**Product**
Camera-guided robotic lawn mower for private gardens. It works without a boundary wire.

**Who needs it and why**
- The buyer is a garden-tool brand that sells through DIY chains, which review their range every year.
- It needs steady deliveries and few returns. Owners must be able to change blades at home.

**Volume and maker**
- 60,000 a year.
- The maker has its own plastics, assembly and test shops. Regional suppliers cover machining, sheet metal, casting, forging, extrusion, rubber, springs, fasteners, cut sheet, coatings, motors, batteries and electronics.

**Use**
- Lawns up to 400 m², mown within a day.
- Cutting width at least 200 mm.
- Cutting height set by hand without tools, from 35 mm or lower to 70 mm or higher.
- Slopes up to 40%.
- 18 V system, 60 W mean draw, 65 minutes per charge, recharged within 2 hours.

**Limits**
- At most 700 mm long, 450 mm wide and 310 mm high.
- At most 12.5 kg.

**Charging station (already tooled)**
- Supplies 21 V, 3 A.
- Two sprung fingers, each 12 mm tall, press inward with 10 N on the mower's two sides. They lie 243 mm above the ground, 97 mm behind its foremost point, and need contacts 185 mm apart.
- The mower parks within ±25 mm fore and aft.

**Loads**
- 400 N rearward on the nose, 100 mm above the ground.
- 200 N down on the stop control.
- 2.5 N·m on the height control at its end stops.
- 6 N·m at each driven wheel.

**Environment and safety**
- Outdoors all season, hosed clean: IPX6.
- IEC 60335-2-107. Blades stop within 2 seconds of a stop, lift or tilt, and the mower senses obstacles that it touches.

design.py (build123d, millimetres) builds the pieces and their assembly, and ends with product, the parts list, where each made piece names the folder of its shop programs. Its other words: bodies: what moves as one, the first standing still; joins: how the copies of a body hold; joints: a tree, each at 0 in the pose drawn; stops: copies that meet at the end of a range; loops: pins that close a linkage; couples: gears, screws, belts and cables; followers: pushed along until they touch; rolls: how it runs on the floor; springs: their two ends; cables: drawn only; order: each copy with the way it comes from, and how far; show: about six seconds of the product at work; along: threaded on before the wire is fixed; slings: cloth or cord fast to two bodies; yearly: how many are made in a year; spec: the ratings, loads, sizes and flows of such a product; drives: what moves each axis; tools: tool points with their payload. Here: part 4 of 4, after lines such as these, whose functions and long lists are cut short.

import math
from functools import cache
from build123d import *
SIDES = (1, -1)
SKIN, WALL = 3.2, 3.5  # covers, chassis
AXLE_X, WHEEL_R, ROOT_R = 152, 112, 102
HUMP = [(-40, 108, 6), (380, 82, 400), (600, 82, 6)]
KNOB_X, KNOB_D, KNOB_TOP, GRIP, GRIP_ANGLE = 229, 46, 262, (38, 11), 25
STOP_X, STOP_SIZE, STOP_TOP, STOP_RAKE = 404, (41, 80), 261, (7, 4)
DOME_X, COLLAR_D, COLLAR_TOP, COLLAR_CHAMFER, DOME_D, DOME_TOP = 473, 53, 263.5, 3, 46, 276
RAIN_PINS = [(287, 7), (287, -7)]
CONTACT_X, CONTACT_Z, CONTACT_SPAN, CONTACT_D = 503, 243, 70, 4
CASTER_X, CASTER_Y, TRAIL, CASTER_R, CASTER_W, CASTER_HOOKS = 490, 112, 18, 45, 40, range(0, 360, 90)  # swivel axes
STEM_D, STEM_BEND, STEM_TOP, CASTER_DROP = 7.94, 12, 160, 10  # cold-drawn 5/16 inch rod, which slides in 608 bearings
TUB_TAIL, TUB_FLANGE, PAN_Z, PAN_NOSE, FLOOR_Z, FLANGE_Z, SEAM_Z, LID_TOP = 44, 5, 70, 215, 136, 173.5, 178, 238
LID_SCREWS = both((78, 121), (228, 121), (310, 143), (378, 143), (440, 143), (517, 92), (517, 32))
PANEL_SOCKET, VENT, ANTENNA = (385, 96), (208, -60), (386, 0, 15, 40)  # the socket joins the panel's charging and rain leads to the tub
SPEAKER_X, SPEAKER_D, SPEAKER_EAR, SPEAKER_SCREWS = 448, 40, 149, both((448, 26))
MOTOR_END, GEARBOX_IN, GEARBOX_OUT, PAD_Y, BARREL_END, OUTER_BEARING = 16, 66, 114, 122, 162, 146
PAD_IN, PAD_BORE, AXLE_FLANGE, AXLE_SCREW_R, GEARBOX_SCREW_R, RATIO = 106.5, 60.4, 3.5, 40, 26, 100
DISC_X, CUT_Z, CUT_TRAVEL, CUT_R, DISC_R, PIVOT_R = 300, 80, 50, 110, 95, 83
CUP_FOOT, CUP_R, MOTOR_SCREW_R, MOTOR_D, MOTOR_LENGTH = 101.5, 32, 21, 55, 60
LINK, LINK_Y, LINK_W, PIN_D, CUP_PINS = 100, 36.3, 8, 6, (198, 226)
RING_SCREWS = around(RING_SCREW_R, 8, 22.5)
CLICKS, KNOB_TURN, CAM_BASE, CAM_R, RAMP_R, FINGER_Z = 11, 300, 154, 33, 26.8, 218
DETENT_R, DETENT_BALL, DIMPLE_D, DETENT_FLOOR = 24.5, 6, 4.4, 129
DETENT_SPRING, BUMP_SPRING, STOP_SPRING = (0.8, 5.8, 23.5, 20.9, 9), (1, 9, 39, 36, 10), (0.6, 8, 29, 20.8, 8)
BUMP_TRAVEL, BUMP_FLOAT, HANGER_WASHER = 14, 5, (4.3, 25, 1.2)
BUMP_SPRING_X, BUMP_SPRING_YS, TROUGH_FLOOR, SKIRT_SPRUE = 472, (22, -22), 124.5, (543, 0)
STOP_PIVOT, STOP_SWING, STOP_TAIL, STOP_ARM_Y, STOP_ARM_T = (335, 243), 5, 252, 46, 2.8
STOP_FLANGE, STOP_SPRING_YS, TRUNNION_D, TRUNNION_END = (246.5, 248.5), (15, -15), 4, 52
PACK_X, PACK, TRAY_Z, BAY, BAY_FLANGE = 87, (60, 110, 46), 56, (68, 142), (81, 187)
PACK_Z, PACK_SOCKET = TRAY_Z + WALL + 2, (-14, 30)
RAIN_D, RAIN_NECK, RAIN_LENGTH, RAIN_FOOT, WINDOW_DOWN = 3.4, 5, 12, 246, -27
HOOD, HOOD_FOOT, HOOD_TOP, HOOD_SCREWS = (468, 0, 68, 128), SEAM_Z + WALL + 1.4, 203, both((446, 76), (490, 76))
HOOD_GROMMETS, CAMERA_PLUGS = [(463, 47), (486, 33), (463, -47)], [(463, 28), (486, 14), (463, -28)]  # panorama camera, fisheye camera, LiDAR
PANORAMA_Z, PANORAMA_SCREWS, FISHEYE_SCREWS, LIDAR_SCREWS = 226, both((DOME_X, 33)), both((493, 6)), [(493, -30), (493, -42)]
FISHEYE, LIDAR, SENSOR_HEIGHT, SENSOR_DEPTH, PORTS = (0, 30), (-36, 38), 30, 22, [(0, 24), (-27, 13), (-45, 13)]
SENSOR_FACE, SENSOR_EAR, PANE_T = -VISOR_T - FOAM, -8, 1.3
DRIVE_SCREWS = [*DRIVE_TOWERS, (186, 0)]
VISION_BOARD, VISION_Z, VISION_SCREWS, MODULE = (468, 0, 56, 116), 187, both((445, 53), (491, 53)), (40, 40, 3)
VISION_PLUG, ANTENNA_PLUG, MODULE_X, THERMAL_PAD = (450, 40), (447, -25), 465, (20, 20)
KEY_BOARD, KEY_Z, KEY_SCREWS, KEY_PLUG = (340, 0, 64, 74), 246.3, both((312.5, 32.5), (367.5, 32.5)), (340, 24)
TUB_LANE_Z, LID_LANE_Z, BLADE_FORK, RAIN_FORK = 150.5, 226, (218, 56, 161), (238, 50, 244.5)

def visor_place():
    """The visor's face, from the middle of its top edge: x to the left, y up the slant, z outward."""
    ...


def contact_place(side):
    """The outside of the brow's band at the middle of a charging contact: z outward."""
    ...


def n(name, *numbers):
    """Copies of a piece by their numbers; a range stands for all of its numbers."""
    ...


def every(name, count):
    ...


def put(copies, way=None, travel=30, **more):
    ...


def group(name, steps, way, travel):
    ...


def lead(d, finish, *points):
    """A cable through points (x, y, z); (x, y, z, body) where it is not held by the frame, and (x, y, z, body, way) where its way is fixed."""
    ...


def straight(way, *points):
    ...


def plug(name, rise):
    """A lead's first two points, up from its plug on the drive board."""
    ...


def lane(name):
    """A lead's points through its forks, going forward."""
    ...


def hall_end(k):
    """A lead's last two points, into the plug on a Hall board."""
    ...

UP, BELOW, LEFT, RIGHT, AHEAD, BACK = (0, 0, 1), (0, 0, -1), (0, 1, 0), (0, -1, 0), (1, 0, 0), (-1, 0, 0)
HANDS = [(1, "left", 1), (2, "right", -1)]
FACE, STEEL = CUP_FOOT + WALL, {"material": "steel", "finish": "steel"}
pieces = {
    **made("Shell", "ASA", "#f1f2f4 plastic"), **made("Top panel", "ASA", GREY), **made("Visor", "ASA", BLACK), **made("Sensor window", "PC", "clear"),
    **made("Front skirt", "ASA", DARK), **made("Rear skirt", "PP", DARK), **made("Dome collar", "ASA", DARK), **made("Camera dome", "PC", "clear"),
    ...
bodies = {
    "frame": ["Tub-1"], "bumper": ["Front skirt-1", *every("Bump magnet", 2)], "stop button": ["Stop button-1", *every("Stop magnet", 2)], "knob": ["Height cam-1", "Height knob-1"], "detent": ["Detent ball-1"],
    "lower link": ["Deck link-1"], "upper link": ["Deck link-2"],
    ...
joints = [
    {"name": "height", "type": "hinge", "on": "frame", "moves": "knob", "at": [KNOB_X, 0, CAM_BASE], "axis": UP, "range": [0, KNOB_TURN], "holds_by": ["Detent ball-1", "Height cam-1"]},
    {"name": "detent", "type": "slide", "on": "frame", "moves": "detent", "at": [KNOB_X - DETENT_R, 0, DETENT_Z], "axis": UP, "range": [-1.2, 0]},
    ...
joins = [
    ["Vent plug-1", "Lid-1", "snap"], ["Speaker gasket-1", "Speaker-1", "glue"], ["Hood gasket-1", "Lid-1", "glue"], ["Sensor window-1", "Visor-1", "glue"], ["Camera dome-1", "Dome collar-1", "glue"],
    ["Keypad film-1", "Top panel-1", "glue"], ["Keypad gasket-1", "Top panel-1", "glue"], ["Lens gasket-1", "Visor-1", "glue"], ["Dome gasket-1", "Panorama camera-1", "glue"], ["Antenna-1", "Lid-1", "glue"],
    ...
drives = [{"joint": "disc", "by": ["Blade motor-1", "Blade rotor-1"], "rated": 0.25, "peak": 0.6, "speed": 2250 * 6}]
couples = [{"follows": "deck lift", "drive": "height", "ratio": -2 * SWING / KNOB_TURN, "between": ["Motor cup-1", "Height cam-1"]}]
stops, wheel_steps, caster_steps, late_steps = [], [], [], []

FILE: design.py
for k, hand, side in HANDS:
    out, inward, four = (0, side, 0), (0, -side, 0), range(4 * k - 3, 4 * k + 1)
    bodies |= {
        f"{hand} wheel": [f"{name}-{k}" for name in ("Wheel shaft", "Planet carrier", "Shaft clip", "Drive wheel", "Tyre", "Wheel washer", "Wheel nut", "Hub cap")] + n("Axle bearing inner", k, k + 2),
        f"{hand} rotor": n("Wheel rotor", k),
        f"{hand} swivel": n("Swivel bearing inner", k, k + 2) + n("Bearing spacer", k),
        f"{hand} stem": [f"{name}-{k}" for name in ("Caster stem", "Lift magnet", "Stem screw", "Caster screw")] + n("Bearing spacer", k + 2)
        + [c for name in ("Stem collar", "Collar pin", "Stem washer", "Caster bearing inner") for c in n(name, k, k + 2)],
        f"{hand} caster": n("Caster outer", k) + n("Caster inner", k) + n("Caster bearing outer", k, k + 2),
    }
    joints += [
        {"name": f"{hand} wheel", "type": "hinge", "on": "frame", "moves": f"{hand} wheel", "at": [AXLE_X, side * PAD_Y, WHEEL_R], "axis": LEFT},
        {"name": f"{hand} rotor", "type": "hinge", "on": "frame", "moves": f"{hand} rotor", "at": [AXLE_X, side * GEARBOX_IN, WHEEL_R], "axis": LEFT},
        {"name": f"{hand} swivel", "type": "hinge", "on": "frame", "moves": f"{hand} swivel", "at": [CASTER_X, side * CASTER_Y, FLOOR_Z], "axis": UP},
        {"name": f"{hand} drop", "type": "slide", "on": f"{hand} swivel", "moves": f"{hand} stem", "at": [CASTER_X, side * CASTER_Y, FLOOR_Z], "axis": BELOW, "range": [0, CASTER_DROP], "lifted": True, "holds_by": "load"},
        {"name": f"{hand} caster", "type": "hinge", "on": f"{hand} stem", "moves": f"{hand} caster", "at": [CASTER_X - TRAIL, side * CASTER_Y, CASTER_R], "axis": LEFT},
    ]
    drives.append({"joint": f"{hand} wheel", "by": [f"Wheel motor-{k}", f"Wheel rotor-{k}"], "rated": 3, "peak": 6, "speed": 35 * 6})
    couples.append({"follows": f"{hand} rotor", "drive": f"{hand} wheel", "ratio": RATIO, "between": [f"Wheel rotor-{k}", f"Planet carrier-{k}"], "unit": True})
    stops += [{"joint": f"{hand} drop", "at": 0, "between": [f"Stem collar-{k}", f"Swivel bearing inner-{k}"]},
              {"joint": f"{hand} drop", "at": CASTER_DROP, "between": [f"Stem washer-{k}", f"Swivel bearing inner-{k + 2}"]}]
    joins += [[f"Tyre-{k}", f"Drive wheel-{k}", "overmould"], [f"Hub cap-{k}", f"Drive wheel-{k}", "snap"], [f"Shaft clip-{k}", f"Wheel shaft-{k}", "snap"], [f"Axle seal-{k}", f"Axle housing-{k}", "press"],
              [f"Caster inner-{k}", f"Caster outer-{k}", "snap"], [f"Caster bearing outer-{k}", f"Caster outer-{k}", "press"], [f"Caster bearing outer-{k + 2}", f"Caster inner-{k}", "press"]]
    joins += [[f"{a}-{i}", f"{b}-{k}", "press"] for a, b in (("Axle bearing outer", "Axle housing"), ("Collar pin", "Caster stem")) for i in (k, k + 2)]
    joins += [[f"Collar pin-{i}", f"Stem collar-{i}", "press"] for i in (k, k + 2)]
    bearing = lambda name, i: [f"{name} bearing outer-{i}", f"{name} bearing inner-{i}"]
    wheel_steps += group(f"{hand} drive", [
        put(f"Axle housing-{k}"), put(bearing("Axle", k), inward, 12), put(bearing("Axle", k + 2), out, 20), put(f"Axle seal-{k}", out, 10), put(f"Wheel shaft-{k}", out, 70),
        put(f"Shaft clip-{k}", (-1, 0, 0), 45), put([f"{name}-{k}" for name in ("Wheel motor", "Wheel rotor", "Wheel gearbox", "Planet carrier")], inward, 20),
        put(n("Gearbox screw", four), inward, 15), put(f"Axle O-ring-{k}", inward, 130)], out, 130) + [put(n("Axle screw", four), out, 15)]
    caster_steps += [put(bearing("Swivel", k), BELOW, 10), put(f"Keeper washer-{k}", BELOW, 10), put(f"Keeper screw-{k}", BELOW, 12), put(f"Bearing spacer-{k}", UP, 25), put(bearing("Swivel", k + 2), UP, 10),
                     *group(f"{hand} stem", [put(f"Caster stem-{k}"), put(f"Stem collar-{k}", UP, 48), put(f"Collar pin-{k}", LEFT, 14),
                                             put(f"Stem collar-{k + 2}", LEFT, 38), put(f"Collar pin-{k + 2}", BACK, 14)], BELOW, 45),
                     *(put(f"{name}-{k}", UP, 25) for name in ("Stem washer", "Lift magnet", "Stem screw", "Cap O-ring", "Caster cap")), put(n("Cap screw", 2 * k - 1, 2 * k), UP, 12)]
    late_steps += [*group(f"{hand} caster", [put(f"Caster outer-{k}"), put(f"Caster inner-{k}", LEFT, 25), put(bearing("Caster", k), RIGHT, 16), put(f"Bearing spacer-{k + 2}", LEFT, 30),
                                            put(bearing("Caster", k + 2), LEFT, 16)], LEFT, 36), put(f"Stem washer-{k + 2}", LEFT, 10), put(f"Caster screw-{k}", path=[[0, 15, 0], [0, 0, -60]]),
                   *group(f"{hand} wheel", [put(f"Drive wheel-{k}"), put(f"Tyre-{k}", out, 50)], out, 55),
                   put(f"Wheel washer-{k}", out, 18), put(f"Wheel nut-{k}", out, 18), put(f"Hub cap-{k}", out, 12)]

OUTWARD = tuple(visor_place().z_axis.direction)
deck_steps = [
    put("Motor cup-1"), put("Spindle seal-1", BELOW, 10), put(["Motor O-ring-1", "Pilot O-ring-1"], UP, 135), put(["Blade motor-1", "Blade rotor-1"], UP, 150), put(every("Mount screw", 2), BELOW, 12),
    put("Deck link-1", (1, 0, 0), 50), put("Link pin-1", LEFT, 95), put("Deck link-2", (1, 0, 0), 50), put("Link pin-2", LEFT, 95), put("Deck bracket-1", (1, 0, 0), 30),
    put(n("Link pin", 3, 4), LEFT, 95), put(every("Pin clip", 4), (-1, 0, 0), 12)]
INWARD = tuple(-visor_place().z_axis.direction)
head_steps = [put("Visor-1"), put("Sensor window-1", OUTWARD, 10), put("Lens gasket-1", INWARD, 12), put(["Fisheye camera-1", "Lidar-1"], INWARD, 15), put(every("Visor screw", 4), INWARD, 10)]
hood_steps = [  # the cameras' plugs go through the hood and the board, and into sockets on the board's open underside
    put("Sensor hood-1"), *group("head", head_steps, UP, 30), put(n("Camera screw", 3, 4, 5, 6), UP, 8), put(every("Grommet", 3), UP, 8),
    *group("panorama", [put("Panorama camera-1"), put("Dome gasket-1", UP, 35)], UP, 30), put(n("Camera screw", 1, 2), UP, 8),
    *group("vision board", [put("Vision board-1"), put("Vision module-1", UP, 10), put("Thermal pad-1", UP, 10)], BELOW, 20), put(every("Vision screw", 4), BELOW, 12)]
panel_steps = [
    put("Top panel-1"), put("Keypad film-1", UP, 10), put("Keypad gasket-1", BELOW, 10), put(every("Rain pin", 2), UP, 14), put(every("Rain lug", 2), BELOW, 8), put(every("Rain nut", 2), BELOW, 8),
    *group("dome", [put("Dome collar-1"), put("Camera dome-1", BELOW, 35), put("Dome seal-1", UP, 30)], BELOW, 35), put(every("Collar screw", 3), BELOW, 10),
    *(put(n(name, *numbers), tuple(way * contact_place(side).z_axis.direction), 20) for k, _, side in HANDS
      for name, numbers, way in (("Contact holder", [k], 1), ("Charging contact", [k], 1), ("Contact lug", [2 * k - 1, 2 * k], -1), ("Contact nut", [2 * k - 1, 2 * k], -1)))]
lid_steps = [
    put("Lid-1"), put("Vent plug-1", UP, 10), put("Cam seal-1", UP, 10), put("Panel socket-1", UP, 15), put("Socket nut-1", BELOW, 12), put("Antenna-1", BELOW, 70),
    put(n("Hall board", 5, 6), BELOW, 70), put(n("Hall screw", 5, 6), BELOW, 12), put("Keypad board-1", UP, 15), put(every("Keypad screw", 4), UP, 12), put("Hood gasket-1", UP, 15)]
cover_steps = [
    put("Shell-1", UP, 150), put(every("Shell screw", 8), BELOW, 15), *group("hood", hood_steps, UP, 80), put(every("Hood screw", 4), UP, 15),
    put("Height knob-1", UP, 15), put(every("Stop spring", 2), UP, 15), *group("stop button", [put("Stop button-1"), put(every("Stop magnet", 2), BELOW, 8)], UP, 25),
    put(every("Trunnion washer", 2), UP, 10), put(every("Trunnion screw", 2), UP, 10), *group("panel", panel_steps, UP, 115), put(every("Panel screw", 6), UP, 22), put(every("Blanking plug", 6), UP, 5)]
order = [
    put("Tub-1"), *caster_steps, *wheel_steps, put("Detent spring-1", UP), put("Detent ball-1", UP, 10), put("Height cam-1", UP, 35), put(every("Cam washer", 2), UP, 10), put(every("Cam screw", 2), UP, 12),
    *group("deck", deck_steps, UP, 100), put(every("Bracket screw", 4), UP, 15), put("Bellows-1", BELOW, 45), put("Bellows ring-1", BELOW, 45), put(every("Ring screw", len(RING_SCREWS)), BELOW, 15),
    put(n("Hall board", 1, 2, 3, 4), UP, 40), put(n("Hall screw", 1, 2, 3, 4), UP, 12), *group("speaker", [put("Speaker-1"), put("Speaker gasket-1", BELOW, 10)], UP, 42), put(every("Speaker screw", 2), UP, 12),
    put("Drive board-1", UP, 40), put(every("Drive board screw", len(DRIVE_SCREWS)), UP, 12), put("Lid seal-1", UP, 10),
    *group("lid", lid_steps, UP, 100), put(every("Lid screw", len(LID_SCREWS)), BELOW, 15), *cover_steps, put("Rear skirt-1", BELOW, 90), put(every("Tail screw", 4), BELOW, 18),
    {"group": "bumper", "steps": [put("Front skirt-1"), put(every("Bump magnet", 2), UP, 8), put(every("Bumper spring", 2), UP, 12)]}, put("@bumper", path=[[0, 0, -22], [30, 0, 0], [0, 0, -85]]),
    put(every("Hanger washer", 4), BELOW, 90), put(every("Hanger screw", 4), BELOW, 15),
    put("Disc hub-1", BELOW, 35), put("Hub washer-1", BELOW, 15), put("Hub screw-1", BELOW, 15), put("Set screw-1", (-1, 0, 0), 14), put("Blade guard-1", BELOW, 45), put(every("Motor screw", 4), BELOW, 18),
    *group("disc", [put("Cutting disc-1"), put(every("Blade insert", 3), BELOW, 10), put(every("Blade", 3), BELOW, 10), put(every("Blade screw", 3), BELOW, 10)], BELOW, 25), put(every("Disc screw", 3), BELOW, 12),
    *group("battery", [put("Battery cover-1"), put("Battery gasket-1", UP, 10), put("Battery pad-1", UP, 15), put("Battery-1", UP, 15), put("Battery strap-1", UP, 45), put(every("Strap screw", 2), UP, 12)], BELOW, 55),
    put(every("Cover screw", 4), BELOW, 15), *late_steps]

# Rails: VBAT 18 V, 15 A, from the battery through an XT60 plug and a 20 A blade fuse. The contacts charge it at 21 V, 3 A through a diode, a switch and a shunt:
# the controller opens that switch when the pack is full, cold or hot. VM 18 V, 13.4 A, feeds the bridges and the wheel motors' brakes through the safety switch; without it the brakes close.
# VSYS 18 V, 0.7 A, comes from VBAT through a latch that the power key sets and the controller holds, or from the dock; switched off, only leakage flows.
# VGATE 18 V, 0.05 A, from VSYS, feeds the bridges' controllers. 5 V, 2 A, from a step-down converter on VSYS, feeds the vision board, its cameras and the LiDAR.
# 3.3 V, 0.4 A, from 5 V, feeds the controller, Hall boards, keypad and speaker amplifier.
# Without software, either stop sensor, both lift sensors or the tilt switch (35 degrees) open the safety switch and short the windings, and a latch keeps them so
# until the controller arms it anew. Lift and tilt count after 0.2 s. One caster hangs on any uneven lawn: the controller tells that from a lift by its inertial sensor, and can brake the blade alone.
# Drive board: a bridge for each wheel motor (1.2 A, limited to 2.5) and for the blade motor (3.3 A, limited to 8.3), each with a cable of three phases and one of five Hall wires; a wheel motor's Hall cable has two more, for its brake.
# Each pair of Hall boards (lift, bump, stop) has a forked lead of three cores a side; nine cores go to the keypad, two to the rain pins, two to the pack's thermistor and two to the speaker.
# No plug fits a socket of another use. The lid's four leads hang in loops over the board, so that they are plugged in with the lid held 120 mm up.
# Vision board: four cores from the drive board, four to each camera and the LiDAR, and a coaxial lead to the antenna under the lid's roof.
SOCKET_FOOT, SOCKET_TOP = (lambda dy, z=z: straight(UP, (PANEL_SOCKET[0], PANEL_SOCKET[1] + dy, SEAM_Z + WALL + z))[0] for z in (-12, 32))
PACK_LEAD = [(98, -98, 150), (98, -86, 127), (92, -45, 120), (78, -10, 128), (73, 13, 137), *straight(BELOW, *((PACK_X + PACK_SOCKET[0], PACK_SOCKET[1], PACK_Z + PACK[2] + up) for up in (13, 8)))]
shifted = lambda points, dx=0, dy=0, dz=0: [(x + dx, y + dy, z + dz, *rest) for x, y, z, *rest in points]
RAIN_LEAD = [*shifted([SOCKET_TOP(0)], -1.6), (373, 97, 226), (360, 103, 213), (343, 110, 195), (326, 106, 204), (312, 95, 228), (296, 89, 241), (268, 89, 241.5), (246, 78, 242),
             *straight(RIGHT, *((RAIN_FORK[0], RAIN_FORK[1] + dy, RAIN_FORK[2]) for dy in (5, -5)))]
blade_fork = straight(AHEAD, *((BLADE_FORK[0] + dx, *BLADE_FORK[1:]) for dx in (-5, 5)))
cables = [
    lead(5, "red rubber", *plug("battery", 22), (86.5, -88, 191), *straight(BELOW, (98, -98, 173)), *PACK_LEAD),  # long enough for the pack to come out and be unplugged
    lead(2, "grey rubber", *plug("thermistor", 12), (97, -90, 172), *straight(BELOW, (93.5, -98, 163)), *shifted(PACK_LEAD, -3.8)),
    lead(5, "black rubber", *plug("blade motor", 18), (176, 6, 188), (191, 42, 176), *shifted(blade_fork, dz=-2), (247, 60, 177), (256, 55, 203), (272, 32, 214, "deck"), (284, 14, 198, "deck"), (285, 12, FACE + MOTOR_LENGTH, "deck")),
    lead(2.5, "grey rubber", *plug("blade motor Hall", 12), (191, 32, 182), (201, 51, 173), *shifted(blade_fork, dz=2), (242, 60, 179), (252, 56, 206), (272, 32, 218.5, "deck"), (287, 11, 201, "deck"), (288, 8, FACE + MOTOR_LENGTH, "deck")),
    lead(3, "grey rubber", *plug("vision", 12), (136, 69, 178), (180, 68, 168), *lane("vision"), (445, 72, 154), (474, 56, 154), (476, 30, 160), (458, 28, 164), *straight(UP, (*VISION_PLUG, 178), (*VISION_PLUG, VISION_Z))),
    *(lead(1.3, colour, *shifted((*plug("speaker", 12), (178, -77, 172), (200, -72, 162), *lane("speaker"), (426, -56, 156), (440, -16, 168), *straight(BELOW, (SPEAKER_X, 0, FLOOR_Z + WALL + 17))), -dy, dy))
      for colour, dy in (("red rubber", 0.65), ("black rubber", -0.65))),
    lead(3, "grey rubber", *plug("keypad", 16), (167, 66, 190), (160, 28, 202), (138, 8, 208), (120, 30, 215), (136, 58, 222), *lane("keypad"), (308, 64, 227), (334, 52, 229), (KEY_PLUG[0], KEY_PLUG[1] + 10, 230),
         *straight(UP, (*KEY_PLUG, 240), (*KEY_PLUG, KEY_Z))),
    lead(2.5, "grey rubber", *plug("rain", 20), (146, 66, 194), (140, 28, 199), (120, 8, 204), (104, 32, 213), (122, 64, 221), *lane("rain"), (255, 75, 217), (280, 74, 190), (305, 77, 169), (350, 90, 161), (375, 94, 159), SOCKET_FOOT(-2)),
    lead(3, "red rubber", *plug("charger", 22), (82, 68, 194), (96, 40, 200), (86, 16, 208), (70, 40, 216), (92, 74, 223), *lane("charger"), (252, 83, 218), (278, 82, 190), (305, 84, 170), (350, 96, 161), (374, 98, 158), SOCKET_FOOT(2)),
    *(lead(1.2, "grey rubber", *shifted(RAIN_LEAD, 0.6 * side, 0.6 * side, 0.4 * side), (246 + side, 21 + side, 244), (265, 3 + y, 245), (x - 3, y, RAIN_FOOT - 0.7)) for side, (x, y) in zip(SIDES, RAIN_PINS)),
    lead(1.2, "black rubber", (ANTENNA[0] + ANTENNA[2] / 2, -8, LID_TOP - WALL - 0.7), (408, -12, 226), (414, -24, 204), (417, -40, 178), (428, -46, 164), (443, -34, 168), *straight(UP, (*ANTENNA_PLUG, 180), (*ANTENNA_PLUG, VISION_Z))),
]
camera_leads = [[(DOME_X - 10, 13, PANORAMA_Z + 6), (DOME_X - 10, 33, PANORAMA_Z + 5)],
                *([tuple((visor_place() * Pos(x, WINDOW_DOWN, SENSOR_FACE - SENSOR_DEPTH)).position), *bend] for x, bend in ((8, [(499, 15, 231), (489, 29, 224)]), (-42, [(494, -45, 232), (474, -47, 229)])))]
for start, (x, y), socket in zip(camera_leads, HOOD_GROMMETS, CAMERA_PLUGS):
    cables.append(lead(3, "black rubber", *start, *straight(BELOW, (x, y, HOOD_TOP + 8), (x, y, VISION_Z - 7)), (x, (y + socket[1]) / 2, VISION_Z - 16.5), *straight(UP, (*socket, VISION_Z - 7), (*socket, VISION_Z))))
for k, hand, side in HANDS:
    mirrored = lambda *points: [(x, side * y, z) for x, y, z in points]
    lift_start, bump_start = ([(187, -34, 173), (193, 10, 166), (194, 44, 166), (206, 76, 164)], [(194, 66, 175), (214, 86, 162)]) if side > 0 else ([(194, -64, 171), (212, -79, 160)], [(180, 32, 174), (178, -45, 178), (196, -82, 176)])
    stop_start = [(128, -64, 196), (112, -24, 197), (90, -4, 199), (77, -20, 208), (100, -40, 222), *lane("left stop, crossed over"), (166, -26, 225), (182, 24, 225)] if side > 0 else [(126, -69, 199), (108, -28, 202), (86, -10, 206), (68, -26, 214), (92, -50, 223)]
    cables += [
        lead(5, "black rubber", *plug(f"{hand} motor", 16), *mirrored((127, 62, 185), (119, 87, 183), (116, 99, 160), (115, 97, 136), (112, 78, 120), (108, 48, 116), (114, 30, 113)), *straight(AHEAD, (AXLE_X - 21, side * 26, WHEEL_R))),
        lead(2.5, "grey rubber", *plug(f"{hand} motor Hall", 14), *mirrored((113, 46, 181), (111, 85, 180), (110, 98, 160), (110, 96, 137), (107, 77, 122), (103, 46, 117), (111, 24, 113)), *straight(AHEAD, (AXLE_X - 21, side * 20, WHEEL_R))),
        lead(2.5, "grey rubber", *shifted(plug("lift", 10), -1.3 * side), *lift_start, *lane(f"{hand} lift"), *([(450, 84, 160), (482, 79, 166), (499, 87, 171)] if side > 0 else [(442, -100, 164), (464, -122, 172)]), *hall_end(k - 1)),
        lead(2.5, "grey rubber", *shifted(plug("bump", 10), 1.3 * side), *bump_start, *lane(f"{hand} bump"), *([(312, 96, 152), (330, 110, 145)] if side > 0 else [(330, -98, 154), (365, -114, 159), (375, -114, 150)]), *hall_end(k + 1)),
        lead(2.5, "grey rubber", *shifted(plug("stop", 22), 1.3 * side), *stop_start, *lane(f"{hand} stop"), *hall_end(k + 3)),
        lead(3, "red rubber" if side > 0 else "black rubber", SOCKET_TOP(1.6 * side), *shifted([(397, 97, 225), (411, 102, 212), (420, 108, 194), (434, 100, 190), (438, 84, 204)], 1.6 * side, 1.6 * side),
             *([(443, 75, 230)] if side > 0 else [(436, 58, 221), (435, 0, 224), (436, -56, 226), (445, -73, 236)]), (CONTACT_X - CONTACT_SPAN / 2 - 4, side * (HUMP[-1][1] - SKIN - 1.2), CONTACT_Z)),
    ]

product = {
    "name": "Camera-guided robotic lawn mower",
    "yearly": 60000,
    "pieces": pieces,
    "bodies": bodies,
    "joins": joins,
    "joints": joints,
    "loops": [{"between": ["upper link", "deck"], "at": [DISC_X, 0, CUP_PINS[1]], "axis": LEFT}],
    "couples": couples,
    "followers": [{"joint": "detent", "between": ["Detent ball-1", "Height cam-1"], "toward": 1}],
    "stops": stops + [{"joint": "height", "at": end, "between": ["Height cam-1", "Tub-1"]} for end in (0, KNOB_TURN)] + [{"joint": "bump", "at": end, "between": ["Front skirt-1", "Tub-1"]} for end in (0, BUMP_TRAVEL)]
    + [{"joint": "stop", "at": 0, "between": ["Stop button-1", "Top panel-1"]}, {"joint": "stop", "at": STOP_SWING, "between": ["Stop button-1", "Lid-1"]}],
    "springs": [{"copy": "Detent spring-1", "from": ["frame", [KNOB_X - DETENT_R, 0, DETENT_FLOOR]], "to": ["detent", [KNOB_X - DETENT_R, 0, DETENT_FLOOR + DETENT_SPRING[3]]]},
                *({"copy": f"Stop spring-{k}", "from": ["frame", [STOP_X, y, LID_TOP]], "to": ["stop button", [STOP_X, y, LID_TOP + STOP_SPRING[3]]]} for k, y in enumerate(STOP_SPRING_YS, 1)),
                *({"copy": f"Bumper spring-{k}", "from": ["frame", [BUMP_SPRING_X, y, z]], "to": ["bumper", [BUMP_SPRING_X + BUMP_SPRING[3], y, z]]}
                  for k, y in enumerate(BUMP_SPRING_YS, 1) for z in [TROUGH_FLOOR + BUMP_SPRING[1] / 2 + 0.05])],
    "slings": [["Bellows-1", "frame", "deck"]],  # a rubber bellows, clamped at both ends, whose wall is twice as long as the deck at its lowest needs; drawn shut
    "drives": drives,
    "tools": [{"on": "Cutting disc-1", "at": [DISC_X, 0, CUT_Z], "payload_kg": 0}],
    "rolls": {"along": [1, 0, 0], "wheels": [w for k, hand, _ in HANDS for w in ([f"{hand} wheel", f"Tyre-{k}"], [f"{hand} caster", f"Caster outer-{k}"])]},
    "cables": cables,
    "order": order,
    "show": [{"move": {"height": 210}, "seconds": 1.2}, {"move": {"disc": -720}, "seconds": 0.8},
             {"move": {"roll": 700, "disc": -5760}, "seconds": 2.6, "steady": True}, {"move": {"bump": BUMP_TRAVEL, "disc": -6120}, "seconds": 0.2},
             {"move": {"roll": 450, "bump": 0, "left swivel": 180, "right swivel": 180, "disc": -7920}, "seconds": 1}, {"move": {"stop": STOP_SWING}, "seconds": 0.3}],
    "spec": {"size": [600, 400, 276], "grams": 11000, "volts": 18, "watts": 60, "run_hours": 1.08,
             "ip": 56,
             "loads": [{"on": "Front skirt-1", "newtons": 400, "way": [-1, 0, 0], "at": [595, 0, 100]}, {"on": "Stop button-1", "newtons": 200, "way": BELOW, "at": [STOP_X, 0, STOP_TOP]},
                       {"joint": "height", "newton_metres": 2.5}, {"joint": "left wheel", "newton_metres": 6}]},
}
